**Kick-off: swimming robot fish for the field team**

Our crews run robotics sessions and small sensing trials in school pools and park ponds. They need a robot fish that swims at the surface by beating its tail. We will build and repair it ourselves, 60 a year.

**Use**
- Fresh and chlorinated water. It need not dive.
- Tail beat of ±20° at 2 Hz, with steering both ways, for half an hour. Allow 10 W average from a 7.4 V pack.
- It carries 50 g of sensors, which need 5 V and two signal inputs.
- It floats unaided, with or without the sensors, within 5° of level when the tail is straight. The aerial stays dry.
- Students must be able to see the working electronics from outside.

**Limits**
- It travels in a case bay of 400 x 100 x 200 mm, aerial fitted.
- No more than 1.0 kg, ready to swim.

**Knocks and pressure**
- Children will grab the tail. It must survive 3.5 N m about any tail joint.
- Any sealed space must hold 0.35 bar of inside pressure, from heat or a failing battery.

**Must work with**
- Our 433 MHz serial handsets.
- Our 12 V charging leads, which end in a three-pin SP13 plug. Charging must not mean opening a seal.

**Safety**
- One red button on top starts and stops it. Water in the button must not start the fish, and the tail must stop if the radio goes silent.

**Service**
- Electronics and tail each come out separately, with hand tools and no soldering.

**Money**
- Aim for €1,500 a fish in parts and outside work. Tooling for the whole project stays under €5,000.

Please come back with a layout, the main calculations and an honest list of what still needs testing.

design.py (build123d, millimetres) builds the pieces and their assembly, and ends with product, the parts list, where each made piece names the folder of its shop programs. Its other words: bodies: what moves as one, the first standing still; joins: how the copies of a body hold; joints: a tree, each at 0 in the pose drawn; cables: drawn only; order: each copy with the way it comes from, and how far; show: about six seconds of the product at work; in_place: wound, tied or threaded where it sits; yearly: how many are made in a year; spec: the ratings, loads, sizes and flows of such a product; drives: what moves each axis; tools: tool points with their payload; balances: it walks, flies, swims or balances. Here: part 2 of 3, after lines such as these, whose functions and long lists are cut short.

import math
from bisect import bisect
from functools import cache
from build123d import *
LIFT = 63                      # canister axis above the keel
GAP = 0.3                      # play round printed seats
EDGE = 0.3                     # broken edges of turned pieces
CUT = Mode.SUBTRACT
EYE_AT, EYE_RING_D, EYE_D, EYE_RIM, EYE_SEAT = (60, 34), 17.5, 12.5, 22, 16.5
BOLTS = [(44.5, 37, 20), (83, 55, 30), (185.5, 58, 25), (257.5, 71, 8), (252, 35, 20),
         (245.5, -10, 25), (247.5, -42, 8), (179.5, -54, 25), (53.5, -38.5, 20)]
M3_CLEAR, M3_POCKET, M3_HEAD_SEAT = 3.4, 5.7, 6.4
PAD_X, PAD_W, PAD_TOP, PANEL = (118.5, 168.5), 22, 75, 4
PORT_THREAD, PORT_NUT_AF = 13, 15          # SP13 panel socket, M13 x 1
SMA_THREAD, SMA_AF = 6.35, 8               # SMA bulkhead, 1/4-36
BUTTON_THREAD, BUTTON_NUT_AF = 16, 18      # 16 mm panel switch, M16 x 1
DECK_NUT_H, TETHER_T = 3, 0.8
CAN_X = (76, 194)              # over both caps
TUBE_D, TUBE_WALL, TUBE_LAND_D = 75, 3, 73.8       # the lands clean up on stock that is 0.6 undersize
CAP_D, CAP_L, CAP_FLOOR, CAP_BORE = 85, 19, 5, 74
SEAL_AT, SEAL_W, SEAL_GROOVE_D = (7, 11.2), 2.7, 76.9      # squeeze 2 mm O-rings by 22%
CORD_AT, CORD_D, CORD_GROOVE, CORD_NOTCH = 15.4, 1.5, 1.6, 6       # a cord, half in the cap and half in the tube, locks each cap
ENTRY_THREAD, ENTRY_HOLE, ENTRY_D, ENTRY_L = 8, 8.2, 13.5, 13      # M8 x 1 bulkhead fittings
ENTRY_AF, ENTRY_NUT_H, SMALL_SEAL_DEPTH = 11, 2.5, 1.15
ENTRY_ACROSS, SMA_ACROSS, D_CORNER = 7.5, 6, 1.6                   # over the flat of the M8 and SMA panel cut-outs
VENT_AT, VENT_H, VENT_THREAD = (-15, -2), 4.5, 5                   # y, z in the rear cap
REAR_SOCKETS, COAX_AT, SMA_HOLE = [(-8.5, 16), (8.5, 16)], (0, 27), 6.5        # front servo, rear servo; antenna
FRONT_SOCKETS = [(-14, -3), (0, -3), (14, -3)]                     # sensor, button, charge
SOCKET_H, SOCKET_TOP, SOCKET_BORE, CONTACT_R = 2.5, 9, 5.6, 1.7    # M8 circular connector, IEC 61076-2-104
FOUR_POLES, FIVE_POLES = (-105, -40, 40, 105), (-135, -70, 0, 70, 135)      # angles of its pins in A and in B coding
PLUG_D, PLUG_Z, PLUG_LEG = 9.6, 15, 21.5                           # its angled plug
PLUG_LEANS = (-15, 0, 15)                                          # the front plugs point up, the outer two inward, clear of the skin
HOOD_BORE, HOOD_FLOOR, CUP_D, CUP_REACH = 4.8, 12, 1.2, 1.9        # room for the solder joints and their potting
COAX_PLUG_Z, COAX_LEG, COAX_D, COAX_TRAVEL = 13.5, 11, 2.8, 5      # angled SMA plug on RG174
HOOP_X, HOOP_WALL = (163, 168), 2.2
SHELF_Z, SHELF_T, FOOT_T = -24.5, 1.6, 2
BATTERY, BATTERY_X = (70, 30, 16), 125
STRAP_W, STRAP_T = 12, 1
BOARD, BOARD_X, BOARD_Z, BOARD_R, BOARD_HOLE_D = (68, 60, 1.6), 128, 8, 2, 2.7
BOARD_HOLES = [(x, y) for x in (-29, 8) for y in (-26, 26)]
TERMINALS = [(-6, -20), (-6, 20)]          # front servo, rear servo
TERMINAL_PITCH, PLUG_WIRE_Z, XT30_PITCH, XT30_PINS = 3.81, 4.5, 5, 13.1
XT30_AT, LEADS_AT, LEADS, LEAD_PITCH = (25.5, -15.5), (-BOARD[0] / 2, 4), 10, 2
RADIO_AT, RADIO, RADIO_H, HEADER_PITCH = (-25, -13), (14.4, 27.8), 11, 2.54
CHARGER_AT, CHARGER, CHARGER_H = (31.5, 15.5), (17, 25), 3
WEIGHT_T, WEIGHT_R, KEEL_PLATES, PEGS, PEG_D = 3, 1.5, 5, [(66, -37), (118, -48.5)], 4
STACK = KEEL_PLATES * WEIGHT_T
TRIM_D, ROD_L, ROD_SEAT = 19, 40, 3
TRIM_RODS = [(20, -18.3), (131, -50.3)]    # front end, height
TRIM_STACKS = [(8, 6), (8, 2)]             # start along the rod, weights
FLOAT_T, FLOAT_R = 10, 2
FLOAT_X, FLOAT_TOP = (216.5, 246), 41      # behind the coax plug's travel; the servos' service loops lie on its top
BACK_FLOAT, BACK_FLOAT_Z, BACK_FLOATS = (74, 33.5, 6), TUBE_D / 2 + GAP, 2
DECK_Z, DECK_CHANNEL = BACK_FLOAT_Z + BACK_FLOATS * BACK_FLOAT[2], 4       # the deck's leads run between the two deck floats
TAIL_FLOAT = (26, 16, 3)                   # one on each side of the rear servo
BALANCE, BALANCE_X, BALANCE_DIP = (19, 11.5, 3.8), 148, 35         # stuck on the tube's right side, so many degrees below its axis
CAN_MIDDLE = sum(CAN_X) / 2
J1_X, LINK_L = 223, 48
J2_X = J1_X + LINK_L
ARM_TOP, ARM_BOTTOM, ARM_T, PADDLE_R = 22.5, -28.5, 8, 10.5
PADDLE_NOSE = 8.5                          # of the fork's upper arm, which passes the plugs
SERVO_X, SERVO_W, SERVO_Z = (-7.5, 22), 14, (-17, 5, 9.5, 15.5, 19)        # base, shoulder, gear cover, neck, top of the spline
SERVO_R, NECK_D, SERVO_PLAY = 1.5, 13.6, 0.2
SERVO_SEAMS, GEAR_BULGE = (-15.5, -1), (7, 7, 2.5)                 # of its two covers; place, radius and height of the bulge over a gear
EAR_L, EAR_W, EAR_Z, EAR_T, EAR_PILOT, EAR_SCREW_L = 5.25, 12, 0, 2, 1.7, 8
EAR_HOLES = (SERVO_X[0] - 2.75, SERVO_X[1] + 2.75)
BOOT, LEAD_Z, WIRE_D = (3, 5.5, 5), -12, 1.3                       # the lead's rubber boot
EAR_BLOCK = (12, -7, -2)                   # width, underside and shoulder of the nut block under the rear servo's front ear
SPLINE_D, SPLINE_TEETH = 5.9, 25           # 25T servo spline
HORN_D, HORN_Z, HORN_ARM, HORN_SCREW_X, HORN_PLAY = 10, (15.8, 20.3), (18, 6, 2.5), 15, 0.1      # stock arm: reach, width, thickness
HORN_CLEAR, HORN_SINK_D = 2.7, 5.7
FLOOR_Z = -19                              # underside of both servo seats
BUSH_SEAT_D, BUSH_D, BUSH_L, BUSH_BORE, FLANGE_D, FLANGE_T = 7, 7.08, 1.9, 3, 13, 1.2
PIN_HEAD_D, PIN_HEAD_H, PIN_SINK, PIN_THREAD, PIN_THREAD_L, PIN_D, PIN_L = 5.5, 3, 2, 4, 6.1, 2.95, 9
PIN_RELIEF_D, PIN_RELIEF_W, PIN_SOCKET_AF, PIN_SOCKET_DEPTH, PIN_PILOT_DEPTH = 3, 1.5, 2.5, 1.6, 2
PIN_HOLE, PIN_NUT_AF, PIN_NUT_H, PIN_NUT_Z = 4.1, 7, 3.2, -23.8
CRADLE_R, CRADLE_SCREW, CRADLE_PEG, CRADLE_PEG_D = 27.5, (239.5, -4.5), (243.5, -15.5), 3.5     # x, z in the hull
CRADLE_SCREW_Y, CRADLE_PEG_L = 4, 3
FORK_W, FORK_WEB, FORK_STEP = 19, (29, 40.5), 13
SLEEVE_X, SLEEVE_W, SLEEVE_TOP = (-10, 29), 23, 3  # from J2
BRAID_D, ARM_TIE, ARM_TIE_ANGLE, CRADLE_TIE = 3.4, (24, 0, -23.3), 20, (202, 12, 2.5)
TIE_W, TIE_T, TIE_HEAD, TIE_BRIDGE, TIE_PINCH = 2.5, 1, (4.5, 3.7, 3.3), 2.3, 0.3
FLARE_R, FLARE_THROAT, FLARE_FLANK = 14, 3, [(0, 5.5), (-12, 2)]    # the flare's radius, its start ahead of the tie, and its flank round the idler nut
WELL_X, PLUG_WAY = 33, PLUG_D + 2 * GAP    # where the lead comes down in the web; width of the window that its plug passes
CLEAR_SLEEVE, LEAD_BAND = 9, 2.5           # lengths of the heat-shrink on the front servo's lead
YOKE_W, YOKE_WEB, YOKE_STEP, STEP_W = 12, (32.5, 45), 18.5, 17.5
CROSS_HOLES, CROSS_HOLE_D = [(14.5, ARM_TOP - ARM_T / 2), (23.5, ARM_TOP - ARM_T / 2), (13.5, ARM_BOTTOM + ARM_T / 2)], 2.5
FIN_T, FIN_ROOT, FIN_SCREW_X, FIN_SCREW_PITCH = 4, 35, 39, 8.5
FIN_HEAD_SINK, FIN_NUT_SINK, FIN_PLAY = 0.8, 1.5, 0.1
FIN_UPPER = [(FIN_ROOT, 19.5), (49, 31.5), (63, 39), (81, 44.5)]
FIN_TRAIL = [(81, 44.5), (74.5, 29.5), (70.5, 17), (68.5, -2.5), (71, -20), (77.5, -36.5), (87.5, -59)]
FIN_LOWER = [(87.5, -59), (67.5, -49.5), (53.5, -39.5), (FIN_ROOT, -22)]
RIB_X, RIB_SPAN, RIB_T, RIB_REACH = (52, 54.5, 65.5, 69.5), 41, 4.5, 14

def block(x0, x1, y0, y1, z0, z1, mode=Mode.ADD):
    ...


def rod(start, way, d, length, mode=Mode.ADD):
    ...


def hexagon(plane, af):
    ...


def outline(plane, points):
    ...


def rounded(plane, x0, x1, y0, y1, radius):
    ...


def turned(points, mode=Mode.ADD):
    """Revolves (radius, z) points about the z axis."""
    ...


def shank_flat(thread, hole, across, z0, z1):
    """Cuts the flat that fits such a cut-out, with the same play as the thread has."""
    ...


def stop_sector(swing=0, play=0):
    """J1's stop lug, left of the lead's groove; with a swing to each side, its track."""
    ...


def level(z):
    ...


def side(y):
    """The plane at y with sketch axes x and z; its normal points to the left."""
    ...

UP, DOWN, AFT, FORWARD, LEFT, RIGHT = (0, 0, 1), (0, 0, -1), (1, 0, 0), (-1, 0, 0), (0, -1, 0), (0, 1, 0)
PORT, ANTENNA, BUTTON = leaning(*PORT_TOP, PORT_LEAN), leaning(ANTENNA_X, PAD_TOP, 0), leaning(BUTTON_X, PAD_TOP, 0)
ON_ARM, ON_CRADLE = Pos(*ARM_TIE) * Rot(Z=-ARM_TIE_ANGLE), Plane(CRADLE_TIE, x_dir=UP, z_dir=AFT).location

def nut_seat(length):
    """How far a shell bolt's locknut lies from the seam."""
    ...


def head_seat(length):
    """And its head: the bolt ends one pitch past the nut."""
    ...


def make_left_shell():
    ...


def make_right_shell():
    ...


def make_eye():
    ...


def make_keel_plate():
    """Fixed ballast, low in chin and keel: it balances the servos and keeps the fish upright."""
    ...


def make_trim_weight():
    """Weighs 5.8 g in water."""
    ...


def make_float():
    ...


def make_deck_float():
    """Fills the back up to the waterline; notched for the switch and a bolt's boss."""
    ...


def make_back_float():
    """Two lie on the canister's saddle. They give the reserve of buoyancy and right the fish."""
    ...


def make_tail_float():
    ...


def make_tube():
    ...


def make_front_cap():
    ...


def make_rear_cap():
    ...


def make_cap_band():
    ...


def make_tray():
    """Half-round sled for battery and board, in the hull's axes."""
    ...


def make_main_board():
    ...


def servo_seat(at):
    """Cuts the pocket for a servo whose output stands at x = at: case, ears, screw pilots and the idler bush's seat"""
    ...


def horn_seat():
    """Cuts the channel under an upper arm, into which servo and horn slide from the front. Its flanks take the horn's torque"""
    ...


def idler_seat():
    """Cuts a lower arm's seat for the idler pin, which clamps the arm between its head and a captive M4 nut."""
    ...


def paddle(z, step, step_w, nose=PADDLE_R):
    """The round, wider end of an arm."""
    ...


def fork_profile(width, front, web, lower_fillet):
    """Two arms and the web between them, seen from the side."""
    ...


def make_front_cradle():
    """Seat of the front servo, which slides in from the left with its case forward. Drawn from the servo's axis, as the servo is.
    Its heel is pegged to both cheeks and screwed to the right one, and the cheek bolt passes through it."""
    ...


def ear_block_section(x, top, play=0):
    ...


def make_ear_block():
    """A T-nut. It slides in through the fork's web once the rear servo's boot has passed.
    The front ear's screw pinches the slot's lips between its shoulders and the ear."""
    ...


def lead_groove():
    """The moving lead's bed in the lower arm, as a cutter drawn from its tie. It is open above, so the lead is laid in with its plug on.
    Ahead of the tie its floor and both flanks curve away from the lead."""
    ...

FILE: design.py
def make_middle_link():
    """The fork on the front servo, in one piece with the sleeve for the rear one."""
    with BuildPart() as link:
        extrude(fork_profile(FORK_W, FORK_STEP - 1, FORK_WEB, 0.8), FORK_W, dir=LEFT)
        fillet(link.faces().filter_by(Plane.XZ).edges().filter_by(lambda e: e.center().X > FORK_STEP), 0.6)
        for z, nose in ((ARM_BOTTOM, PADDLE_R), (ARM_TOP - ARM_T, PADDLE_NOSE)):
            extrude(paddle(z, FORK_STEP, 2 * PADDLE_R - 0.2, nose), ARM_T, dir=UP)
        rod((LINK_L, 0, ARM_BOTTOM), UP, 2 * PADDLE_R + 2.4, ARM_TOP - ARM_BOTTOM, CUT)       # room for the yoke
        with BuildSketch(level(FLOOR_Z)) as sleeve:
            with Locations((LINK_L + SLEEVE_X[0], 0)):
                Rectangle(SLEEVE_X[1] - SLEEVE_X[0], SLEEVE_W, align=(Align.MIN, Align.CENTER))
            fillet(sleeve.vertices().group_by(Axis.X)[-1], 4)
            fillet(sleeve.vertices().group_by(Axis.X)[0], 1.5)
        extrude(amount=SLEEVE_TOP - FLOOR_Z)
        block(FORK_WEB[0] + 3, FORK_WEB[1], -FORK_W / 2 + 1, FORK_W / 2 - 1, FLOOR_Z, SLEEVE_TOP)
        servo_seat(LINK_L)
        mouth = rounded(level(SLEEVE_TOP), LINK_L - 4, LINK_L + SERVO_X[1] + 0.7, -SERVO_W / 2 - 0.7, SERVO_W / 2 + 0.7, SERVO_R)
        extrude(mouth, -0.6, taper=45, mode=CUT)   # lead-in
        with BuildSketch(side(0)):                 # recesses for the tail floats
            with Locations((LINK_L + sum(SERVO_X) / 2, SERVO_Z[0] + TAIL_FLOAT[1] / 2 + 1)):
                RectangleRounded(TAIL_FLOAT[0] + GAP, TAIL_FLOAT[1] + GAP, FLOAT_R)
        extrude(amount=SERVO_W / 2 + SERVO_PLAY + TAIL_FLOAT[2], both=True, mode=CUT)
        horn_seat()
        with Locations((0, 0, ARM_TOP)):
            CounterSinkHole(HORN_CLEAR / 2, HORN_SINK_D / 2, ARM_T / 2, 90)
        idler_seat()

        # The rear servo's plug goes ahead of it, nut first and tipped, from the pocket through a window in the web; its boot follows down a well
        face, well = LINK_L + SERVO_X[0], BOOT[1] / 2 + GAP
        block(FORK_WEB[0] - 1, face + 1.5, -PLUG_WAY / 2, PLUG_WAY / 2, ARM_TIE[2] - BRAID_D / 2, EAR_BLOCK[1], CUT)
        block(WELL_X - 1.5, face, -well, well, LEAD_Z, SLEEVE_TOP + 8, CUT)
        extrude(ear_block_section(FORK_WEB[0], EAR_Z + GAP / 2, GAP / 2), face - FORK_WEB[0], dir=AFT, mode=CUT)
        add(ON_ARM * lead_groove(), mode=CUT)
        add(stop_sector())
    return link.part


def fin_screws():
    return [(FIN_SCREW_X, k * FIN_SCREW_PITCH) for k in (-1, 0, 1)]


def make_yoke():
    """Both arms and the web in one piece, which slides over the rear servo from behind."""
    with BuildPart() as yoke:
        extrude(fork_profile(YOKE_W, YOKE_STEP - 1, YOKE_WEB, 2.5), YOKE_W, dir=LEFT)
        fillet(yoke.faces().filter_by(Plane.XZ).edges().filter_by(lambda e: e.center().X > YOKE_STEP), 0.6)
        for z in (ARM_BOTTOM, ARM_TOP - ARM_T):
            extrude(paddle(z, YOKE_STEP, STEP_W), ARM_T, dir=UP)
        fillet(yoke.edges().group_by(Axis.Z)[-1].filter_by(GeomType.CIRCLE), 0.6)
        for x, z in CROSS_HOLES:
            core = HORN_ARM[1] / 2 + 1.5 if z > 0 and x < HORN_ARM[0] else 0      # the hole beside the horn stops short of its channel
            for way in (LEFT, RIGHT):
                rod((x, way[1] * core, z), way, CROSS_HOLE_D, PADDLE_R, CUT)
        horn_seat()
        rod((0, 0, ARM_TOP), DOWN, HORN_CLEAR, ARM_T, CUT)
        idler_seat()
        block(FIN_ROOT - 0.2, YOKE_WEB[1], -FIN_T / 2 - FIN_PLAY, FIN_T / 2 + FIN_PLAY, ARM_BOTTOM, ARM_TOP, CUT)
        flare = FIN_T / 2 + 0.6
        extrude(outline(level(ARM_BOTTOM), [(YOKE_WEB[1], flare), (YOKE_WEB[1] - flare, 0), (YOKE_WEB[1], -flare)]), ARM_TOP - ARM_BOTTOM, dir=UP, mode=CUT)
        for x, z in fin_screws():
            rod((x, YOKE_W / 2, z), LEFT, M3_CLEAR, YOKE_W, CUT)
            rod((x, -YOKE_W / 2, z), RIGHT, M3_HEAD_SEAT, FIN_HEAD_SINK, CUT)
            extrude(hexagon(side(YOKE_W / 2).shift_origin((x, YOKE_W / 2, z)), M3_POCKET), FIN_NUT_SINK, mode=CUT)
    return yoke.part


def make_fin():
    """A crescent blade with a C-shaped rib on each side, open aft."""
    with BuildPart() as ribs:
        plan = [(RIB_X[0], RIB_REACH), (RIB_X[2], RIB_REACH), (RIB_X[3], FIN_T / 2)]
        extrude(outline(level(-RIB_SPAN / 2), plan + [(x, -y) for x, y in reversed(plan)]), RIB_SPAN, dir=UP)
        fillet(ribs.edges().filter_by(Axis.Y).group_by(Axis.X)[0], 2.5)
        extrude(rounded(side(20), RIB_X[1], 90, RIB_T - RIB_SPAN / 2, RIB_SPAN / 2 - RIB_T, 2), 40, mode=CUT)
        block(YOKE_WEB[1] + 0.5, RIB_X[0] + 1, -FIN_T, FIN_T, -16.5, 14.5)
    with BuildPart() as fin:
        with BuildSketch(side(FIN_T / 2)) as blade:
            with BuildLine():
                Spline(*FIN_UPPER)
                Spline(*FIN_TRAIL)
                Spline(*FIN_LOWER)
                Line(FIN_LOWER[-1], FIN_UPPER[0])
            make_face()
            fillet(blade.vertices().sort_by(Axis.X)[-2:], 2.8)
        extrude(amount=FIN_T, dir=LEFT)
        chamfer(fin.faces().filter_by(Plane.XZ).edges().filter_by(lambda e: e.geom_type != GeomType.LINE), 1.2)
        add(ribs.part)
        with Locations(*[side(0).location * Pos(*at) for at in fin_screws()]):
            Cylinder(M3_CLEAR / 2, 2 * FIN_T, mode=CUT)
    return fin.part


def make_idler_bush():
    """The flange is the thrust washer. Its inner face is z = 0."""
    with BuildPart() as bush:
        bore = BUSH_BORE / 2
        turned([(bore, BUSH_L), (bore, EDGE - FLANGE_T), (bore + EDGE, -FLANGE_T), (FLANGE_D / 2, -FLANGE_T), (FLANGE_D / 2, 0),
                (BUSH_D / 2, 0), (BUSH_D / 2, BUSH_L - EDGE), (BUSH_D / 2 - EDGE, BUSH_L)])
    return bush.part


def make_idler_pin():
    """An M4 socket screw that ends in a journal. The head bears at z = 0."""
    with BuildPart() as pin:
        head, thread, relief, journal = PIN_HEAD_D / 2, PIN_THREAD / 2, PIN_RELIEF_D / 2, PIN_D / 2
        turned([(0, -PIN_HEAD_H), (head - EDGE, -PIN_HEAD_H), (head, EDGE - PIN_HEAD_H), (head, 0), (relief, 0), (relief, PIN_RELIEF_W),
                (thread, PIN_RELIEF_W), (thread, PIN_THREAD_L - thread + journal), (journal, PIN_THREAD_L),
                (journal, PIN_L - EDGE), (journal - EDGE, PIN_L), (0, PIN_L)])
        extrude(hexagon(level(-PIN_HEAD_H), PIN_SOCKET_AF), PIN_SOCKET_DEPTH, mode=CUT)
        rod((0, 0, -PIN_HEAD_H), UP, PIN_SOCKET_AF, PIN_PILOT_DEPTH, CUT)
    return pin.part


# ======================================================================== bought units
def spline_teeth(z, play=0):
    pitch = 2 * math.pi / SPLINE_TEETH
    radii = (SPLINE_D / 2 + play, SPLINE_D / 2 - 0.3 + play)
    return outline(level(z), [(radii[k % 2] * math.cos(k * pitch / 2), radii[k % 2] * math.sin(k * pitch / 2)) for k in range(2 * SPLINE_TEETH)])


def make_servo_case():
    with BuildPart() as case:
        extrude(rounded(level(SERVO_Z[0]), *SERVO_X, -SERVO_W / 2, SERVO_W / 2, SERVO_R), SERVO_Z[1] - SERVO_Z[0])
        chamfer(case.edges().group_by(Axis.Z)[0] + case.edges().group_by(Axis.Z)[-1], 0.2)
        with BuildSketch(*[level(z) for z in SERVO_SEAMS]):
            with Locations((sum(SERVO_X) / 2, 0)):
                Rectangle(2 * SERVO_X[1], 2 * SERVO_W)
                RectangleRounded(SERVO_X[1] - SERVO_X[0] - 0.5, SERVO_W - 0.5, SERVO_R, mode=CUT)
        extrude(amount=0.4, mode=CUT)
        with BuildSketch(side(0)):
            with Locations((GEAR_BULGE[0], SERVO_Z[1] + GEAR_BULGE[2] - GEAR_BULGE[1])):
                Circle(GEAR_BULGE[1])
            split(bisect_by=Plane.XZ.offset(-SERVO_Z[1]), keep=Keep.BOTTOM)
        extrude(amount=SERVO_W / 2 - 0.3, both=True)
        extrude(rounded(level(EAR_Z), SERVO_X[0] - EAR_L, SERVO_X[1] + EAR_L, -EAR_W / 2, EAR_W / 2, 1.5), EAR_T)
        with BuildSketch(level(SERVO_Z[1])):
            Circle(NECK_D / 2)
            with Locations((9, 0)):
                SlotOverall(18, 12)
        extrude(amount=SERVO_Z[2] - SERVO_Z[1])
        rod((0, 0, SERVO_Z[2]), UP, NECK_D, SERVO_Z[3] - SERVO_Z[2])
        extrude(rounded(Plane.YZ.offset(SERVO_X[0]), -BOOT[1] / 2, BOOT[1] / 2, LEAD_Z - BOOT[2] / 2, LEAD_Z + BOOT[2] / 2, 1), BOOT[0], dir=FORWARD)
        rod((0, 0, SERVO_Z[3]), DOWN, 6.06, 7, CUT)
        with Locations(*[(x, 0, EAR_Z) for x in EAR_HOLES]):
            Cylinder(1.2, 3 * EAR_T, mode=CUT)
    return case.part


def make_servo_output():
    with BuildPart() as output:
        rod((0, 0, SERVO_Z[3] - 7), UP, 6, 7.1)
        extrude(spline_teeth(SERVO_Z[3]), SERVO_Z[4] - SERVO_Z[3], dir=UP)
        rod((0, 0, SERVO_Z[4]), DOWN, 2.5, 8, CUT)
    return output.part


def make_horn():
    reach, width, thick = HORN_ARM
    with BuildPart() as horn:
        rod((0, 0, HORN_Z[0]), UP, HORN_D, HORN_Z[1] - HORN_Z[0])
        with BuildSketch(level(HORN_Z[1])):
            SlotOverall(reach, width, align=(Align.MIN, Align.CENTER))
        extrude(amount=-thick)
        extrude(spline_teeth(SERVO_Z[4], 0.02), 5, dir=DOWN, mode=CUT)
        Hole(HORN_CLEAR / 2)
        with Locations((HORN_SCREW_X, 0)):
            Hole(1.25)
    return horn.part


def make_port_socket():
    with BuildPart() as socket:
        turned([(0, -19), (4, -19), (5.5, -17), (5.5, -10), (PORT_THREAD / 2, -10), (PORT_THREAD / 2, 0), (9.5, 0), (9.5, 2), (8.3, 2), (8.3, 7),
                (7.5, 7), (7.5, 12), (5, 12), (5, 3), (0, 3)])
        with Locations((0, 0, 3)), PolarLocations(2.2, 3):
            Cylinder(0.5, 6, align=(Align.CENTER, Align.CENTER, Align.MIN))
        with Locations((0, 0, 1)), PolarLocations(9.5, 2, -45):      # spanner notches in the flange
            Box(2, 2.5, 2, mode=CUT)
    return socket.part


def make_port_cap():
    with BuildPart() as cap:
        turned([(7.5, 0), (9.7, 0), (10.3, 0.6), (10.3, 7.4), (9, 8.2), (2, 8.7), (2, 8.7 + TETHER_T), (3.6, 8.7 + TETHER_T), (3.6, 10.5), (3, 11),
                (1.2, 11), (1, 10.2), (0, 10.2), (0, 5), (7.5, 5)])
        with Locations((0, 0, 5)), PolarLocations(10.6, 12, 15):
            Box(1.8, 2.4, 7, mode=CUT)
    return cap.part


def make_tether():
    """A strap with an eye at each end: round the socket's neck and round the cap's stud."""
    high = 15.7
    with BuildPart() as tether:
        with BuildSketch(side(2.2)):
            with BuildLine():
                FilletPolyline((-9, 3), (-24, 3), (-20, 20), (-5, high + TETHER_T / 2), (-2.8, high + TETHER_T / 2), radius=6)
                offset(amount=0.3)
            make_face()
        extrude(amount=4.4, dir=LEFT)
        with BuildSketch(level(high - 1)):      # it forks toward the cap's eye
            with Locations((-8.5, 0)):
                SlotOverall(8, 1.4)
        extrude(amount=6, mode=CUT)
        for z, outer, inner, t in ((2, 10.3, 8.3, 1.8), (high, 3.6, 2, TETHER_T)):
            rod((0, 0, z), UP, 2 * outer, t)
            rod((0, 0, z), UP, 2 * inner, t, CUT)
    return tether.part


def make_sma_socket():
    with BuildPart() as socket:
        extrude(hexagon(level(-PANEL), SMA_AF), -2.5)
        rod((0, 0, -PANEL), UP, SMA_THREAD, PANEL + 8)
        rod((0, 0, -PANEL), DOWN, 4.5, 10)
        rod((0, 0, 8), DOWN, 4.6, 2, CUT)
    return socket.part


def make_antenna():
    with BuildPart() as antenna:
        turned([(SMA_THREAD / 2, 0), (5.5, 0), (5.8, 0.4), (5.8, 5), (5.3, 5.3), (5.7, 5.6), (5, 34.8), (0, 34.8), (0, 5.2), (SMA_THREAD / 2, 5.2)])
        fillet(antenna.edges().filter_by(GeomType.CIRCLE).sort_by(Axis.Z)[-1], 2)
    return antenna.part


def make_switch_body():
    with BuildPart() as body:
        with BuildSketch(Plane.XZ):
            with BuildLine():
                Polyline((8.5, 6.6), (7.3, 6.6), (7.3, 1), (0, 1), (0, -19), (7, -19), (7, -12), (BUTTON_THREAD / 2, -12), (BUTTON_THREAD / 2, 0), (10, 0))
                ThreePointArc((10, 0), (11, 3.3), (8.5, 6.6))
            make_face()
        revolve(axis=Axis.Z)
    return body.part


def make_switch_button():
    with BuildPart() as button:
        with BuildSketch(Plane.XZ):
            with BuildLine():
                Polyline((0, 8.6), (0, 1), (7.25, 1), (7.25, 4), (6.6, 4), (6.6, 6.6))
                TangentArc((0, 8.6), (6.6, 6.6), tangent=(1, 0))
            make_face()
        revolve(axis=Axis.Z)
    return button.part


def sealing_head(height):
    """A notched round head with an O-ring groove under it, on a flatted M8 shank that points down."""
    with BuildPart() as head:
        turned([(0, -ENTRY_L), (3.5, -ENTRY_L), (4, 0.5 - ENTRY_L), (4, SMALL_SEAL_DEPTH), (5.9, SMALL_SEAL_DEPTH), (5.9, 0),
                (ENTRY_D / 2, 0), (ENTRY_D / 2, height - 0.8), (ENTRY_D / 2 - 0.8, height), (0, height)])
        with Locations((0, 0, height)), PolarLocations(ENTRY_D / 2, 6, 30):
            Box(1.2, 3, 2 * height - 3, mode=CUT)
        shank_flat(ENTRY_THREAD, ENTRY_HOLE, ENTRY_ACROSS, -ENTRY_L, 0)
    return head.part


def sealed_socket(poles):
    """Its pins are moulded in solid, so no water passes it, plugged or not."""
    with BuildPart() as socket:
        add(sealing_head(SOCKET_H))
        rod((0, 0, SOCKET_H), UP, ENTRY_THREAD, SOCKET_TOP - SOCKET_H)
        rod((0, 0, SOCKET_TOP), DOWN, SOCKET_BORE, 6, CUT)
        with Locations((0, 0, SOCKET_TOP - 6)), Locations(*contacts(poles)):
            Cylinder(0.5, 4.5, align=(Align.CENTER, Align.CENTER, Align.MIN))
    return socket.part


def make_cap_socket():
    return sealed_socket(FOUR_POLES)


def make_sensor_socket():
    """Coded differently, so the charge lead's 12 V can't be plugged onto the logic rail."""
    return sealed_socket(FIVE_POLES)


def contacts(poles=FOUR_POLES):
    """Unevenly spaced, which keys the plug."""
    return [(CONTACT_R * math.sin(math.radians(a)), CONTACT_R * math.cos(math.radians(a))) for a in poles]


def hood_room():
    """The hollow of a plug's hood, round its four solder cups."""
    with BuildPart() as room:
        rod((0, 0, HOOD_FLOOR), UP, 7, 2 * (PLUG_Z - HOOD_FLOOR))
        rod((0, 0, PLUG_Z), RIGHT, HOOD_BORE, PLUG_LEG)
        with Locations((0, 0, HOOD_FLOOR)), Locations(*contacts()):
            Cylinder(CUP_D / 2, PLUG_Z - HOOD_FLOOR + 1, align=(Align.CENTER, Align.CENTER, Align.MIN), mode=CUT)
    return room.part


def make_potting():
    """Poured into the hood once the wires are soldered. It seals the joints and grips 19 mm of insulation."""
    with BuildPart() as resin:
        add(hood_room())
        with BuildSketch(side(PLUG_LEG)):
            with Locations((0, PLUG_Z)):
                SlotOverall(3 * WIRE_D + 0.2, WIRE_D)
        extrude(amount=PLUG_LEG - CUP_REACH, mode=CUT)
    return resin.part


def make_cap_plug():
    """Drawn as it sits on its socket, with its hood clipped on. The lead leaves along y."""
    with BuildPart() as plug:
        turned([(0, SOCKET_TOP - 5.5), (SOCKET_BORE / 2 - 0.05, SOCKET_TOP - 5.5), (SOCKET_BORE / 2 - 0.05, SOCKET_TOP), (3.6, SOCKET_TOP), (3.6, 10), (2.8, 10),
                (2.8, 11), (4.5, 11), (4.5, PLUG_Z + 3.3), (3.5, PLUG_Z + 4.3), (0, PLUG_Z + 4.3)])
        with Locations(Plane((0, 0, PLUG_Z), z_dir=RIGHT)):
            Cone(3.9, 3, PLUG_LEG, align=(Align.CENTER, Align.CENTER, Align.MIN))
        with Locations((0, 0, SOCKET_TOP - 6)), Locations(*contacts()):
            Cylinder(0.5, 5, align=(Align.CENTER, Align.CENTER, Align.MIN), mode=CUT)
        add(hood_room(), mode=CUT)
    return plug.part


def make_cable_tie():
    """Drawn from the lead's axis, pulled tight round lead and bridge and cut flush."""
    half, under, over = BRAID_D / 2, -BRAID_D / 2 - TIE_BRIDGE, BRAID_D / 2 - TIE_PINCH
    with BuildPart() as tie:
        with BuildSketch(Plane.YZ) as loop:
            with Locations((0, (under + over) / 2)):
                RectangleRounded(BRAID_D + 2 * TIE_T, over - under + 2 * TIE_T, TIE_T)
            with BuildLine():
                Polyline((-half, -TIE_PINCH), (-half, under), (half, under), (half, -TIE_PINCH))
                ThreePointArc((half, -TIE_PINCH), (0, over), (-half, -TIE_PINCH))
            make_face(mode=CUT)
        extrude(amount=TIE_W / 2, both=True)
        block(-TIE_HEAD[0] / 2, TIE_HEAD[0] / 2, -half - TIE_HEAD[1], -half, over + TIE_T - TIE_HEAD[2], over + TIE_T)
    return tie.part


def make_heat_shrink(length):
    """Shrunk onto three wires that lie side by side along x."""
    with BuildPart() as sleeve:
        with BuildSketch():
            SlotOverall(3 * WIRE_D + 1, WIRE_D + 0.8)
            SlotOverall(3 * WIRE_D + 0.2, WIRE_D, mode=CUT)
        extrude(amount=length)
    return sleeve.part


def knurled_ring(inside):
    with BuildPart() as ring:
        turned([(ENTRY_THREAD / 2, SOCKET_H + GAP), (PLUG_D / 2, SOCKET_H + GAP), (PLUG_D / 2, 10.9), *inside])
        with Locations((0, 0, 7)), PolarLocations(PLUG_D / 2, 12):
            Box(0.5, 0.8, 6, mode=CUT)
    return ring.part


def make_plug_nut():
    return knurled_ring([(2.85, 10.9), (2.85, 10), (ENTRY_THREAD / 2, 10)])


def make_socket_blank():
    return knurled_ring([(0, 10.9), (0, SOCKET_TOP), (ENTRY_THREAD / 2, SOCKET_TOP)])


def make_coax_socket():
    """Comes through the cap from inside, where its flange holds the O-ring."""
    with BuildPart() as socket:
        extrude(hexagon(level(-CAP_FLOOR), ENTRY_AF), -2)
        rod((0, 0, -CAP_FLOOR), DOWN, 9.2, 0.75, CUT)
        rod((0, 0, -CAP_FLOOR - 1), UP, SMA_THREAD, CAP_FLOOR + 8.5)
        rod((0, 0, -CAP_FLOOR - 1), DOWN, 4.5, 7)
        rod((0, 0, 7.5), DOWN, 4.6, 2, CUT)
        shank_flat(SMA_THREAD, SMA_HOLE, SMA_ACROSS, -CAP_FLOOR, 7.5)
    return socket.part

def make_coax_plug():
    with BuildPart() as plug:
        turned([(0, 5.5), (2.25, 5.5), (2.25, 7.6), (2.9, 7.6), (2.9, 8.6), (2.2, 8.6), (2.2, 9.7), (0, 9.7)])
        block(-3, 3, -3, 3, 9.7, COAX_PLUG_Z + 3)
        rod((0, 0, COAX_PLUG_Z), RIGHT, 4.5, COAX_LEG)
    return plug.part


def make_coax_plug_nut():
    with BuildPart() as nut:
        extrude(hexagon(level(3), SMA_AF), 6.6)
        rod((0, 0, 3), UP, SMA_THREAD, 5.6, CUT)
        Hole(2.25)
    return nut.part


def make_vent():
    with BuildPart() as vent:
        add(sealing_head(VENT_H))
        Hole(VENT_THREAD / 2)
    return vent.part


def make_vent_plug():
    """A thumb turns it through the service window."""
    with BuildPart() as plug:
        turned([(0, 3.5), (ENTRY_D / 2 - 0.5, 3.5), (ENTRY_D / 2, 3), (ENTRY_D / 2, 0), (3.8, 0), (3.8, 0.8), (VENT_THREAD / 2, 0.8), *shank(VENT_THREAD, 8)[1:]])
        with PolarLocations(ENTRY_D / 2, 12):
            Box(1.2, 1.6, 8, mode=CUT)
    return plug.part


def make_locking_cord():
    """Its knot stays in the cap's notch, to pull it out by."""
    radius = (CAP_BORE + TUBE_LAND_D) / 4
    with BuildPart() as cord:
        with BuildSketch(Plane.YZ):
            with Locations((radius, 0)):
                Circle(CORD_D / 2)
        revolve(axis=Axis.Z, revolution_arc=356)
        block(-1.5, 1.5, radius, radius + 4, -0.6, 2)
    return cord.part


def make_balance_weight():
    """Drawn from the tube's axis; its adhesive pad takes the tube's curve."""
    length, width, thick = BALANCE
    with BuildPart() as weight:
        extrude(rounded(level(TUBE_D / 2 - 1), -length / 2, length / 2, -width / 2, width / 2, 1), thick + 1)
        fillet(weight.edges().group_by(Axis.Z)[-1], 0.6)
        rod((-length, 0, 0), AFT, TUBE_D, 2 * length, CUT)
    return weight.part


def make_battery():
    with BuildPart() as battery:
        Box(*BATTERY, align=(Align.CENTER, Align.CENTER, Align.MIN))
        fillet(battery.edges().filter_by(Axis.X), 2)
    return battery.part


def make_strap():
    with BuildPart() as strap:
        for grow, mode in ((STRAP_T, Mode.ADD), (0, CUT)):
            half = BATTERY[1] / 2 + 0.2 + grow
            extrude(rounded(Plane.YZ, -half, half, -SHELF_T - grow, BATTERY[2] + grow, 0.4 + grow), STRAP_W / 2, both=True, mode=mode)
    return strap.part


def make_terminal_socket():
    """Three-pole header. Its mouth is x = 0 and faces aft."""
    with BuildPart() as socket:
        block(-9.2, 0, -6.4, 6.4, 0, 7.3)
        block(-6.6, 0, -5.6, 5.6, 0.9, 6.4, CUT)
        block(-6.6, 0, 2.8, 4.8, 6, 7.3, CUT)      # coding slot
    return socket.part


def make_terminal_plug():
    with BuildPart() as plug:
        extrude(outline(side(6.1), [(0, 0.2), (9.5, 0.2), (9.5, 8), (8, 11.3), (1.5, 11.3), (0, 9)]), 12.2, dir=LEFT)
        block(-6.4, 0, -5.6, 5.6, 0.9, 6.4)
        block(-6.4, 0, 2.9, 4.7, 6, 7.2)
        for k in (-1, 0, 1):
            rod((4.7, k * TERMINAL_PITCH, 11.3), DOWN, 2.9, 1.5, CUT)
            rod((9.5, k * TERMINAL_PITCH, PLUG_WIRE_Z), FORWARD, 2.6, 2, CUT)
    return plug.part


def xt30_key(x, grow):
    """The XT30's one-way outline: square at one side, chamfered at the other."""
    y, z = 4.3 + grow, 1.8 + grow
    return outline(Plane.YZ.offset(x), [(-y, 2.7 - z), (y - 1.2, 2.7 - z), (y, 3.9 - z), (y, 1.5 + z), (y - 1.2, 2.7 + z), (-y, 2.7 + z)])


def make_xt30_socket():
    with BuildPart() as socket:
        extrude(xt30_key(0, 0.9), 9.5, dir=FORWARD)
        extrude(xt30_key(0, 0), 5.5, dir=FORWARD, mode=CUT)
        for y in (-XT30_PITCH / 2, XT30_PITCH / 2):
            rod((-9, y, 2.7), FORWARD, 1.5, XT30_PINS - 9)
            rod((-XT30_PINS, y, 0), UP, 1.7, 3.6)
    return socket.part


def make_xt30_plug():
    with BuildPart() as plug:
        extrude(xt30_key(0, 0.8), 7, dir=AFT)
        extrude(xt30_key(0, 0), 5.3, dir=FORWARD)
    return plug.part


def make_lead_socket():
    """Ten-pole header. Its mouth is x = 0 and faces forward."""
    half = (LEADS + 1) * LEAD_PITCH / 2
    with BuildPart() as socket:
        block(0, 7.6, -half, half, 0, 4.8)
        block(0, 5, 0.6 - half, half - 0.6, 0.6, 4.2, CUT)
        block(0, 5, 3 - half, half - 3, 4, 4.8, CUT)       # polarising slot
    return socket.part


def make_lead_plug():
    half = (LEADS + 1) * LEAD_PITCH / 2
    with BuildPart() as plug:
        block(-2, 0, -half, half, 0.3, 4.8)
        block(0, 4.9, 0.6 - half, half - 0.6, 0.6, 4.2)
        block(0, 4.9, 3.1 - half, half - 3.1, 4, 4.8)
    return plug.part


def make_radio():
    """An HC-12 module. It lies flat on a tall header, over the controller."""
    width, length = RADIO
    with BuildPart() as radio:
        block(-6.4, 6.4, -1.25, 1.25, 0, RADIO_H)
        block(-width / 2, width / 2, -1.5, length - 1.5, RADIO_H, RADIO_H + 1.2)
        block(-5.5, 5.5, 3, length - 8, RADIO_H + 1.2, RADIO_H + 2.8)
        rod((4, length - 4, RADIO_H + 1.2), UP, 2.4, 2.4)      # U.FL socket with its plug
        with Locations(*[(k * HEADER_PITCH, 0, RADIO_H + 1.5) for k in range(-2, 3)]):
            Box(0.6, 0.6, 3)
    return radio.part


def make_charger():
    """A TP5100 module on its four pins, which are its origin."""
    width, length = CHARGER
    with BuildPart() as charger:
        block(-1.25, 1.25, -2 * HEADER_PITCH, 2 * HEADER_PITCH, 0, CHARGER_H)
        block(1.5 - width, 1.5, -length / 2, length / 2, CHARGER_H, CHARGER_H + 1)
        block(-10, -3, -11, -4, CHARGER_H + 1, CHARGER_H + 4)      # choke
        block(-10, -6, 0, 4, CHARGER_H + 1, CHARGER_H + 1.8)
        with Locations((0, 0, CHARGER_H + 1)), GridLocations(0, HEADER_PITCH, 1, 4):
            Box(0.6, 0.6, 3)
    return charger.part


# ======================================================================== standard parts
def shank(d, length):
    return [(d / 2, 0), (d / 2, 0.12 * d - length), (0.38 * d, -length), (0, -length)]


def make_cap_screw(d, length):
    """ISO 4762"""
    head, key = {2: (3.8, 1.5), 2.5: (4.5, 2), 3: (5.5, 2.5)}[d]
    with BuildPart() as screw:
        turned([(0, d), (head / 2 - d / 12, d), (head / 2, 0.9 * d), (head / 2, 0), *shank(d, length)])
        extrude(hexagon(level(d), key), -0.55 * d, mode=CUT)
    return screw.part


def make_button_screw(length):
    """ISO 7380 M3"""
    with BuildPart() as screw:
        with BuildSketch(Plane.XZ):
            with BuildLine():
                Polyline((2.85, 0.25), (2.85, 0), *shank(3, length), (0, 1.65), (1.2, 1.65))
                RadiusArc((1.2, 1.65), (2.85, 0.25), 3.2)
            make_face()
        revolve(axis=Axis.Z)
        extrude(hexagon(level(1.65), 2), -1, mode=CUT)
    return screw.part


def make_sunk_screw(length):
    """ISO 10642 M2.5"""
    with BuildPart() as screw:
        turned([(0, 0), (2.8, 0), (1.25, -1.55), *shank(2.5, length)[1:]])
        extrude(hexagon(level(0), 1.5), -1.1, mode=CUT)
    return screw.part


def make_tapping_screw(d, length):
    """Pan head, for plastics"""
    head, high = {2.2: (4.2, 1.8), 2.9: (5.5, 2.4)}[d]
    with BuildPart() as screw:
        turned([(0, high), (head / 3, high), (head / 2, 0.6 * high), (head / 2, 0), (d / 2, 0), (d / 2, 0.8 * d - length), (d / 10, -length), (0, -length)])
        with Locations((0, 0, high)), PolarLocations(0, 2, angular_range=180):
            Box(d, 0.5, high, mode=CUT)
    return screw.part


def make_trim_rod():
    """Threaded rod M3"""
    with BuildPart() as stud:
        rod((0, 0, 0), DOWN, 3, ROD_L)
        chamfer(stud.edges().filter_by(GeomType.CIRCLE), 0.3)
    return stud.part


def make_nut(d, af, height, collar=0):
    """A hexagon nut; with a collar, a nylon-insert one."""
    with BuildPart() as nut:
        extrude(hexagon(level(0), af), height)
        edge = af / 16
        turned([(0, 0), (af / 2, 0), (af * 0.6, edge), (af * 0.6, height - edge), (af / 2, height), (0, height)], Mode.INTERSECT)
        if collar:
            turned([(0, height), (2.6, height), (2.2, height + collar), (0, height + collar)])
        Hole(d / 2)
    return nut.part


def make_o_ring(bore, cord):
    with BuildPart() as ring:
        Torus((bore + cord) / 2, cord / 2)
    return ring.part


# ======================================================================== assembly
HULL = Pos(0, 0, LIFT)
J1, J2 = HULL * Pos(J1_X, 0, 0), HULL * Pos(J2_X, 0, 0)
SERVOS = [J1 * Rot(Z=180), J2]         # the front one lies with its case forward
ON_BOARD = HULL * Pos(BOARD_X, 0, BOARD_Z + BOARD[2])
RISER_X, RISER_Y = 205, 14.6           # where the front servo's lead rises in the service window
WINDOW_RUN = Vector(J1_X + 2, -10, LEAD_Z), Vector(RISER_X, -RISER_Y, LEAD_Z)
WINDOW_WAY = (WINDOW_RUN[1] - WINDOW_RUN[0]).normalized()


def facing(at, way):
    """A place in the hull whose z points along way."""
    return HULL * Plane(at, x_dir=(0, way[0], 0) if way[0] else (1, 0, 0), z_dir=way).location


def shell_bolts(length):
    return [facing((x, head_seat(n), z), RIGHT) for x, z, n in BOLTS if n == length]


if __name__ == "__main__":
    front_cap, rear_cap = facing((CAN_X[0], 0, 0), AFT), facing((CAN_X[1], 0, 0), FORWARD)
    vent, coax, *servo_sockets = (facing((CAN_X[1], y, z), AFT) for y, z in (VENT_AT, COAX_AT, *REAR_SOCKETS))
    sensor_socket, *deck_sockets = (facing((CAN_X[0], y, z), FORWARD) * Rot(Z=-lean) for (y, z), lean in zip(FRONT_SOCKETS, PLUG_LEANS))
    plugged = [*servo_sockets, *deck_sockets]
    stacks = [(facing((x + start, 0, z), AFT), count) for (x, z), (start, count) in zip(TRIM_RODS, TRIM_STACKS)]
    port, mast, button = (HULL * plane.location for plane in (PORT, ANTENNA, BUTTON))
    under_deck, in_cap = Pos(0, 0, -PANEL - DECK_NUT_H), Pos(0, 0, -CAP_FLOOR - ENTRY_NUT_H)
    eye, plate, weight, band, stud = make_eye(), make_keel_plate(), make_trim_weight(), make_cap_band(), make_trim_rod()
    foam, back_foam, deck_foam, tail_foam = make_float(), make_back_float(), make_deck_float(), make_tail_float()
    locknut, entry_nut, sma_nut = make_nut(3, 5.5, 2.4, 1.6), make_nut(ENTRY_THREAD, ENTRY_AF, ENTRY_NUT_H), make_nut(SMA_THREAD, 9.5, 2.3)
    bolt = {length: make_button_screw(length) for length in {n for _, _, n in BOLTS}}
    cap_seal, small_seal, cord = make_o_ring(73.5, 2), make_o_ring(ENTRY_THREAD, 1.5), make_locking_cord()
    cap_socket, cap_plug, plug_nut, potting, tie = make_cap_socket(), make_cap_plug(), make_plug_nut(), make_potting(), make_cable_tie()
    along_window, up_window = (HULL * Plane(at, x_dir=across, z_dir=way).offset(start).location
                               for at, across, way, start in ((WINDOW_RUN[0], UP, WINDOW_WAY, 2.5), (WINDOW_RUN[1], WINDOW_WAY, UP, 6.5)))
    socket, plug = make_terminal_socket(), make_terminal_plug()
    case, output, horn = make_servo_case(), make_servo_output(), make_horn()
    small_screw = make_tapping_screw(2.2, EAR_SCREW_L)
    bush, pin, pin_nut = make_idler_bush(), make_idler_pin(), make_nut(PIN_THREAD, PIN_NUT_AF, PIN_NUT_H)
    horn_screw, fin_screw = make_sunk_screw(6), make_cap_screw(3, 14)
    beside_servo, flank = (J2_X + sum(SERVO_X) / 2, SERVO_Z[0] + TAIL_FLOAT[1] / 2 + 1), SERVO_W / 2 + SERVO_PLAY
    assembly = Compound(children=[
        HULL * make_right_shell(),  # Right shell-1
        HULL * make_left_shell(),  # Left shell-1
        *[facing((EYE_AT[0], way[1] * EYE_SEAT, EYE_AT[1]), way) * eye for way in (LEFT, RIGHT)],  # Eye
        *[at * bolt[30] for at in shell_bolts(30)],  # Brow bolt
        *[at * bolt[25] for at in shell_bolts(25)],  # Long bolt
        *[at * bolt[20] for at in shell_bolts(20)],  # Shell bolt
        *[at * bolt[8] for at in shell_bolts(8)],  # Short bolt
        *[facing((x, -nut_seat(length), z), LEFT) * locknut for x, z, length in BOLTS],  # Shell nut

        *[facing((0, STACK / 2 - k * WEIGHT_T, 0), LEFT) * plate for k in range(KEEL_PLATES)],  # Keel plate
        *[facing((x, 0, z), FORWARD) * stud for x, z in TRIM_RODS],  # Trim rod
        *[at * Pos(0, 0, k * WEIGHT_T) * weight for at, count in stacks for k in range(count)],  # Trim weight
        *[at * end * locknut for at, count in stacks for end in (Rot(X=180), Pos(0, 0, count * WEIGHT_T))],  # Trim nut
        HULL * Pos(BALANCE_X, 0, 0) * Rot(X=-90 - BALANCE_DIP) * make_balance_weight(),  # Balance weight-1
        *[facing((0, y, 0), LEFT) * foam for y in (FLOAT_T, 0)],  # Float
        *[HULL * Pos(CAN_MIDDLE, 0, BACK_FLOAT_Z + k * BACK_FLOAT[2]) * back_foam for k in range(BACK_FLOATS)],  # Back float
        *[facing((0, y, 0), LEFT) * deck_foam for y in (DECK_CHANNEL + FLOAT_T, -DECK_CHANNEL)],  # Deck float
        *[facing((beside_servo[0], way[1] * flank, beside_servo[1]), way) * tail_foam for way in (LEFT, RIGHT)],  # Tail float

        port * make_port_socket(),  # Charge socket-1
        port * under_deck * make_nut(PORT_THREAD, PORT_NUT_AF, DECK_NUT_H),  # Charge socket nut-1
        port * Pos(0, 0, 7) * make_port_cap(),  # Socket cap-1
        port * make_tether(),  # Cap tether-1
        mast * make_sma_socket(),  # Antenna socket-1
        mast * sma_nut,  # Antenna nut-1
        mast * Pos(0, 0, 2.8) * make_antenna(),  # Antenna-1
        button * make_switch_body(),  # Power switch-1
        button * make_switch_button(),  # Power button-1
        button * under_deck * make_nut(BUTTON_THREAD, BUTTON_NUT_AF, DECK_NUT_H),  # Switch nut-1

        front_cap * Pos(0, 0, CAP_FLOOR) * make_tube(),  # Tube-1
        front_cap * make_front_cap(),  # Front cap-1
        rear_cap * make_rear_cap(),  # Rear cap-1
        *[cap * band for cap in (front_cap, rear_cap)],  # Cap band
        *[cap * Pos(0, 0, z + SEAL_W / 2) * cap_seal for cap in (front_cap, rear_cap) for z in SEAL_AT],  # Cap seal
        *[cap * Pos(0, 0, CORD_AT + CORD_GROOVE / 2) * cord for cap in (front_cap, rear_cap)],  # Locking cord
        vent * make_vent(),  # Vent-1
        vent * Pos(0, 0, VENT_H) * make_vent_plug(),  # Vent plug-1
        vent * Pos(0, 0, VENT_H + 0.4) * make_o_ring(VENT_THREAD, 1),  # Vent seal-1
        *[at * cap_socket for at in plugged],  # Cap socket
        sensor_socket * make_sensor_socket(),  # Sensor socket-1
        *[at * cap_plug for at in plugged],  # Cap plug
        *[at * plug_nut for at in plugged],  # Plug nut
        *[at * potting for at in plugged],  # Potting
        sensor_socket * make_socket_blank(),  # Socket blank-1
        *[at * Pos(0, 0, SMALL_SEAL_DEPTH / 2) * small_seal for at in (*plugged, sensor_socket, vent)],  # Port seal
        *[at * in_cap * entry_nut for at in (*plugged, sensor_socket, vent)],  # Port nut
        *[at * in_cap * Pos(0, 0, -FOOT_T - ENTRY_NUT_H) * entry_nut for at in servo_sockets],  # Tray nut
        *[at * in_cap * Pos(0, 0, -ENTRY_NUT_H) * entry_nut for at in (*deck_sockets, sensor_socket, vent)],  # Lock nut
        coax * make_coax_socket(),  # Coax socket-1
        coax * Pos(0, 0, -CAP_FLOOR - 0.375) * make_o_ring(6.5, 1),  # Coax seal-1
        coax * sma_nut,  # Coax nut-1
        coax * make_coax_plug(),  # Coax plug-1
        coax * make_coax_plug_nut(),  # Coax plug nut-1

        HULL * make_tray(),  # Tray-1
        HULL * Pos(BATTERY_X, 0, SHELF_Z) * make_battery(),  # Battery-1
        HULL * Pos(BATTERY_X, 0, SHELF_Z) * make_strap(),  # Battery strap-1
        ON_BOARD * Pos(0, 0, -BOARD[2]) * make_main_board(),  # Main board-1
        *[ON_BOARD * Pos(x, y) * small_screw for x, y in BOARD_HOLES],  # Board screw
        *[ON_BOARD * Pos(*at) * socket for at in TERMINALS],  # Terminal socket
        *[ON_BOARD * Pos(*at) * plug for at in TERMINALS],  # Terminal plug
        ON_BOARD * Pos(*XT30_AT) * make_xt30_socket(),  # Battery socket-1
        ON_BOARD * Pos(*XT30_AT) * make_xt30_plug(),  # Battery plug-1
        ON_BOARD * Pos(*LEADS_AT) * make_lead_socket(),  # Lead socket-1
        ON_BOARD * Pos(*LEADS_AT) * make_lead_plug(),  # Lead plug-1
        ON_BOARD * Pos(*RADIO_AT) * make_radio(),  # Radio module-1
        ON_BOARD * Pos(*CHARGER_AT) * make_charger(),  # Charger module-1

        SERVOS[0] * make_front_cradle(),  # Front cradle-1
        facing((CRADLE_SCREW[0], CRADLE_SCREW_Y, CRADLE_SCREW[1]), LEFT) * make_tapping_screw(2.9, 9.5),  # Cradle screw-1
        J1 * make_middle_link(),  # Middle link-1
        J1 * make_ear_block(),  # Ear block-1
        *[at * tie for at in (J1 * ON_ARM, HULL * ON_CRADLE)],  # Cable tie
        along_window * make_heat_shrink(CLEAR_SLEEVE),  # Clear sleeve-1
        up_window * make_heat_shrink(LEAD_BAND),  # Lead band-1
        *[at * case for at in SERVOS],  # Servo case
        *[at * output for at in (J1, J2)],  # Servo output
        *[at * horn for at in (J1, J2)],  # Horn
        *[at * Pos(x, 0, EAR_Z + EAR_T) * small_screw for at in SERVOS for x in EAR_HOLES],  # Servo screw
        *[at * Pos(HORN_SCREW_X, 0, ARM_TOP - 0.05) * horn_screw for at in (J1, J2)],  # Horn screw
        J1 * Pos(0, 0, ARM_TOP - 0.05) * make_sunk_screw(10),  # Front centre screw-1
        J2 * Pos(0, 0, ARM_TOP) * make_cap_screw(2.5, 10),  # Rear centre screw-1
        *[at * Pos(0, 0, FLOOR_Z) * bush for at in (J1, J2)],  # Idler bush
        *[at * Pos(0, 0, ARM_BOTTOM + PIN_SINK) * pin for at in (J1, J2)],  # Idler pin
        *[at * Pos(0, 0, PIN_NUT_Z) * pin_nut for at in (J1, J2)],  # Idler nut
        J2 * make_yoke(),  # Yoke-1
        J2 * make_fin(),  # Fin-1
        *[facing((J2_X + x, FIN_HEAD_SINK - YOKE_W / 2, z), LEFT) * fin_screw for x, z in fin_screws()],  # Fin screw
        *[facing((J2_X + x, YOKE_W / 2 - FIN_NUT_SINK, z), RIGHT) * locknut for x, z in fin_screws()],  # Fin nut
    ])


# ======================================================================== product
def copies(name, count, first=1):
    return [f"{name}-{k}" for k in range(first, first + count)]


def put(names, way=None, travel=20):
    step = {"put": [names] if isinstance(names, str) else names}
    return step | {"from": list(way), "travel": travel} if way else step


def steered(names, *moves):
    return put(names) | {"path": [list(move) for move in moves]}


def potted(k):
    """The hood is slid on a lead, its three wires are soldered in the cups, and the hood is clipped shut and filled."""
    return {"group": f"plug {k}", "steps": [put([f"Cap plug-{k}", f"Plug nut-{k}"]), put(f"Potting-{k}") | {"in_place": "poured"}]}


def made(name, material, finish, **more):
    return {name: {"folder": name.lower().replace(" ", "_"), "material": material, "finish": finish, **more}}


def unit(sold_as, material, finish, grams, *threads):
    return {"bought": sold_as, "material": material, "finish": finish, "grams": grams, **({"threads": list(threads)} if threads else {})}


def stainless(standard):
    return {"bought": standard, "material": "stainless steel 316", "finish": "stainless steel"}


def thread(male, d, pitch, z0, z1, x=0, y=0):
    return {"male": male, "d": d, "pitch": pitch, "from": [x, y, z0], "to": [x, y, z1]}


def wires(colours, corners, d=WIRE_D):
    """Wires along corners (body, point, step from one wire to the next or each wire's own offset), bent at 3.3 diameters.
    A corner that also has a heading is no corner: the wires hang free through it, that way."""
    out = []
    for k, colour in enumerate(colours):
        path = [Vector(at) + (step[k] if isinstance(step, list) else Vector(step) * (k - (len(colours) - 1) / 2)) + Vector(0, 0, LIFT) for _, at, step, *_ in corners]
        ways = [(b - a).normalized() for a, b in zip(path, path[1:])]
        through = [(corners[0][0], path[0], ways[0])]
        for (body, _, _, *heading), at, before, after in zip(corners[1:], path[1:], ways, ways[1:]):
            reach = 3.3 * d * math.tan(math.radians(before.get_angle(after)) / 2)
            if heading or reach < 0.05:
                through.append((body, at, Vector(*heading).normalized() if heading else after))
            else:
                through += [(body, at - before * reach, before), (body, at + after * reach, after)]
        through.append((corners[-1][0], path[-1], ways[-1]))
        out.append({"d": d, "finish": f"{colour} plastic", "through": [[body, [round(v, 2) for v in at], [round(v, 3) for v in way]] for body, at, way in through]})
    return out


def on_hull(step, *points):
    return [("hull", at, step) for at in points]


# Where the leads turn
THIN_D = 1
ABREAST, STACKED, IN_LINE, POLES, THIN = (0, 1.4, 0), (0, 0, 1.4), (1.4, 0, 0), (0, TERMINAL_PITCH, 0), (0, 1.1, 0)
BOARD_TOP, PAST_NUT_Y = BOARD_Z + BOARD[2], 15.5
LOOP_X, LOOP_Y, LOOP_Z = (199.5, 233), 3, (FLOAT_TOP + 0.9, FLOAT_TOP + 9.6)
SAG_AT, SAG_WAY = (J1_X, 8, -27.2), (-1, 0.3, 0)           # the moving lead's lowest point, beside the idler
KNEE_AT, KNEE_WAY = (208.5, 11.5, -22.1), (-1, 0.2, 1)     # and the middle of its bend up to the cradle
BRAID_END = (201.6, 14.8, 13)                              # the braid runs on past the cradle's tie, and guards the wires up to the plug's nut
OVER_SADDLE, OVER_FLOAT, OVER_Z = 47, DECK_Z + 1.6, 21.5
PORT_BACK = PORT.offset(-19).origin
XT30_BACK = (BOARD_X + XT30_AT[0] + 7, XT30_AT[1], BOARD_TOP + 2.7)
COAX_END = (BOARD_X + RADIO_AT[0] + 5.2, RADIO_AT[1] + RADIO[1] - 4, BOARD_TOP + RADIO_H + 2.6)


def bundle(up):
    """Three wires close together in the braid, the middle one on top."""
    return [Vector(0, y, 0) + Vector(up) * high for y, high in ((-0.65, -0.4), (0, 0.75), (0.65, -0.4))]


def along_arm(x):
    return (Pos(J1_X, 0, 0) * ON_ARM * Pos(x, 0, 0)).position


def across_j1(step):
    """The braided length: through the arm's tie, in one sagging bend past the idler, and up through the cradle's tie."""
    x, y, z = CRADLE_TIE
    return [("middle link", along_arm(3), step(UP)), ("middle link", along_arm(-FLARE_THROAT), step(UP), along_arm(0) - along_arm(1)),
            ("hull", SAG_AT, step(UP), SAG_WAY), ("hull", KNEE_AT, step((0.7, 0, 0.7)), KNEE_WAY),
            ("hull", (x, y, z - TIE_W / 2), step(AFT), UP), ("hull", (x, y, z + 4.5), step(AFT))]


def to_rear_plug(k):
    """Up beside the plug, aft and back over the float, and down its leg to the cups. This service loop lets the canister lie beside the shell."""
    (y, z), x = REAR_SOCKETS[k], CAN_X[1] + PLUG_Z
    past, inboard = math.copysign(PAST_NUT_Y, y), math.copysign(LOOP_Y, y)
    return [*on_hull(IN_LINE, (LOOP_X[0] + 2, past, z - 1.5), (LOOP_X[0] + 2, past, z + 6)),
            *on_hull(ABREAST, (LOOP_X[0], y, z + 18), (LOOP_X[0], y, LOOP_Z[1]), (LOOP_X[1], inboard, LOOP_Z[1]), (LOOP_X[1], inboard, LOOP_Z[0]),
                     (x, y, LOOP_Z[0]), (x, y, z + CUP_REACH))]


def to_servo_terminal(k):
    (y, z), (x, pole) = REAR_SOCKETS[k], TERMINALS[k]
    end = (BOARD_X + x + 9.5, pole, BOARD_TOP + PLUG_WIRE_Z)
    return [*on_hull(ABREAST, (CAN_X[1] - ENTRY_L, y, z), (CAN_X[1] - ENTRY_L - 4, y, z), (HOOP_X[0] + 2, 0.7 * pole, OVER_Z)),
            *on_hull(POLES, (end[0] + 14, pole, OVER_Z), (end[0] + 4, *end[1:]), end)]


def to_front_plug(k, lane):
    """Over the front saddle, behind its finger, down the nose and down the plug's leg to the cups."""
    leg = Vector(CAN_X[0] - PLUG_Z, *FRONT_SOCKETS[k])
    lean, step = (Vector(way).rotate(Axis.X, PLUG_LEANS[k]) for way in (UP, THIN))
    return [*on_hull(THIN, (CAN_X[0] + 14, lane, OVER_SADDLE), (CAN_X[0] - PLUG_Z, lane, OVER_SADDLE)), *on_hull(step, leg + lean * (PLUG_LEG + 6), leg + lean * CUP_REACH)]


def to_lead_plug(k, first, count):
    """From a front socket, with a slack loop under the board that lets the cap come off by 50 mm."""
    (y, z), pole = FRONT_SOCKETS[k], LEADS_AT[1] + (first + count / 2 - 1 - LEADS / 2) * LEAD_PITCH
    mouth, fold, under, high = BOARD_X + LEADS_AT[0] - 2, BATTERY_X - STRAP_W / 2, BOARD_Z - 3.5, BOARD_TOP + 2.4
    return [*on_hull(THIN, (CAN_X[0] + ENTRY_L, y, z), (fold, y, z), (fold, y, under)),
            *on_hull((0, LEAD_PITCH, 0), (mouth - 5, pole, under), (mouth - 5, pole, high), (mouth, pole, high))]


SERVO = "waterproof IP67 digital mini servo 7.4 V, steel gears, 0.8 N m stall, 25T, 29.5 x 14 x 32.5, 250 mm lead (Savox SW-1250MG)"
SOCKET = "SP13 3-pin IP68 panel socket with 150 mm flying leads, nut, cap and tether"
SWITCH = "16 mm IP68 latching changeover push switch 2 A with 150 mm flying leads"
SMA = "SMA bulkhead socket IP68 with nut and RG174 lead"
COAX_SOCKET = "SMA bulkhead socket IP68, sealed pin, D-flat, with nut and U.FL pigtail"
COAX_PLUG = "SMA angled plug IP68 for RG174"
CAP_PLUG = "M8 angled plug IP68, 4 poles, 4 A, solder cups, with potting hood"
TERMINAL = "pluggable terminal block, 3 poles, 3.81 mm, 8 A, coded"
XT30 = "XT30 connector 15 A"
LEAD_CONNECTOR = "JST PH connector, 10 poles, 2 A"
PORT_WAY, BEAT = list(PORT.z_dir), 0.25
CHIN_WEIGHTS, KEEL_WEIGHTS = (count for _, count in TRIM_STACKS)

product = {
    "name": "RoboFish 1 robotic fish",
    "yearly": 60,
    "pieces": {
        **made("Right shell", "PA12", "#f2f2f5 paint"),
        **made("Left shell", "PA12", "#f2f2f5 paint"),
        **made("Eye", "acrylic", "#74777c plastic"),
        **made("Keel plate", "stainless steel 316", "stainless steel"),
        **made("Trim weight", "stainless steel 316", "stainless steel"),
        **made("Float", "foam", "white plastic"),      # all floats are closed-cell polyethylene foam
        **made("Back float", "foam", "white plastic"),
        **made("Deck float", "foam", "white plastic"),
        **made("Tail float", "foam", "white plastic"),
        **made("Tube", "acrylic", "clear"),
        **made("Front cap", "acrylic", "clear"),
        **made("Rear cap", "acrylic", "clear"),
        **made("Cap band", "aluminium 6061-T6", "aluminium"),
        **made("Tray", "PA12", "white plastic"),
        **made("Main board", "FR4", "#27382c plastic"),
        **made("Front cradle", "PA12", "black plastic"),
        **made("Middle link", "PA12", "black plastic"),
        **made("Ear block", "PA12", "black plastic"),
        **made("Yoke", "PA12", "white plastic"),
        **made("Fin", "PA12", "black plastic"),
        **made("Idler bush", "acetal (POM)", "black plastic"),
        **made("Idler pin", "stainless steel 316", "stainless steel", threads=[thread(True, PIN_THREAD, 0.7, PIN_RELIEF_W, PIN_THREAD_L)]),

        "Servo case": unit(SERVO, "aluminium", "#4a4b4f paint", 35),
        "Servo output": unit(SERVO, "stainless steel", "stainless steel", 2, thread(False, 2.5, 0.45, SERVO_Z[4], SERVO_Z[4] - 8)),
        "Horn": unit("aluminium servo arm, 25T spline", "aluminium", "black paint", 1.2, thread(False, 2.5, 0.45, HORN_Z[1], HORN_Z[1] - HORN_ARM[2], HORN_SCREW_X)),
        "Charge socket": unit(SOCKET, "PA6", "black plastic", 6, thread(True, PORT_THREAD, 1, 0, -10), thread(True, 15, 1.5, 7, 12)),
        "Charge socket nut": unit(SOCKET, "PA6", "black plastic", 0.3, thread(False, PORT_THREAD, 1, 0, DECK_NUT_H)),
        "Socket cap": unit(SOCKET, "PA6", "#2f62c4 plastic", 2, thread(False, 15, 1.5, 0, 5)),
        "Cap tether": unit(SOCKET, "TPE", "#30353d plastic", 0.4),
        "Antenna socket": unit(SMA, "brass", "gold", 4, thread(True, SMA_THREAD, 0.706, -PANEL, 8)),
        "Antenna nut": unit(SMA, "brass", "brass", 0.8, thread(False, SMA_THREAD, 0.706, 0, 2.3)),
        "Antenna": unit("433 MHz stub antenna, SMA", "TPE", "black plastic", 5, thread(False, SMA_THREAD, 0.706, 0, 5.2)),
        "Power switch": unit(SWITCH, "PA6", "black plastic", 7, thread(True, BUTTON_THREAD, 1, 0, -12)),
        "Power button": unit(SWITCH, "PA6", "#e8353c plastic", 1),
        "Switch nut": unit(SWITCH, "PA6", "black plastic", 0.4, thread(False, BUTTON_THREAD, 1, 0, DECK_NUT_H)),
        **{socket: unit(f"M8 bulkhead socket IP68, D-flat, {pins}, with leads", "PBT-GF30", "black plastic", 2.5,      # PBT does not swell in water
                        thread(True, ENTRY_THREAD, 1, -1, -ENTRY_L), thread(True, ENTRY_THREAD, 1, SOCKET_H, SOCKET_TOP))
           for socket, pins in (("Cap socket", "4 sealed pins, 4 A"), ("Sensor socket", "B-coded, 5 sealed pins, 3 A"))},
        "Cap plug": unit(CAP_PLUG, "PA6", "black plastic", 2),
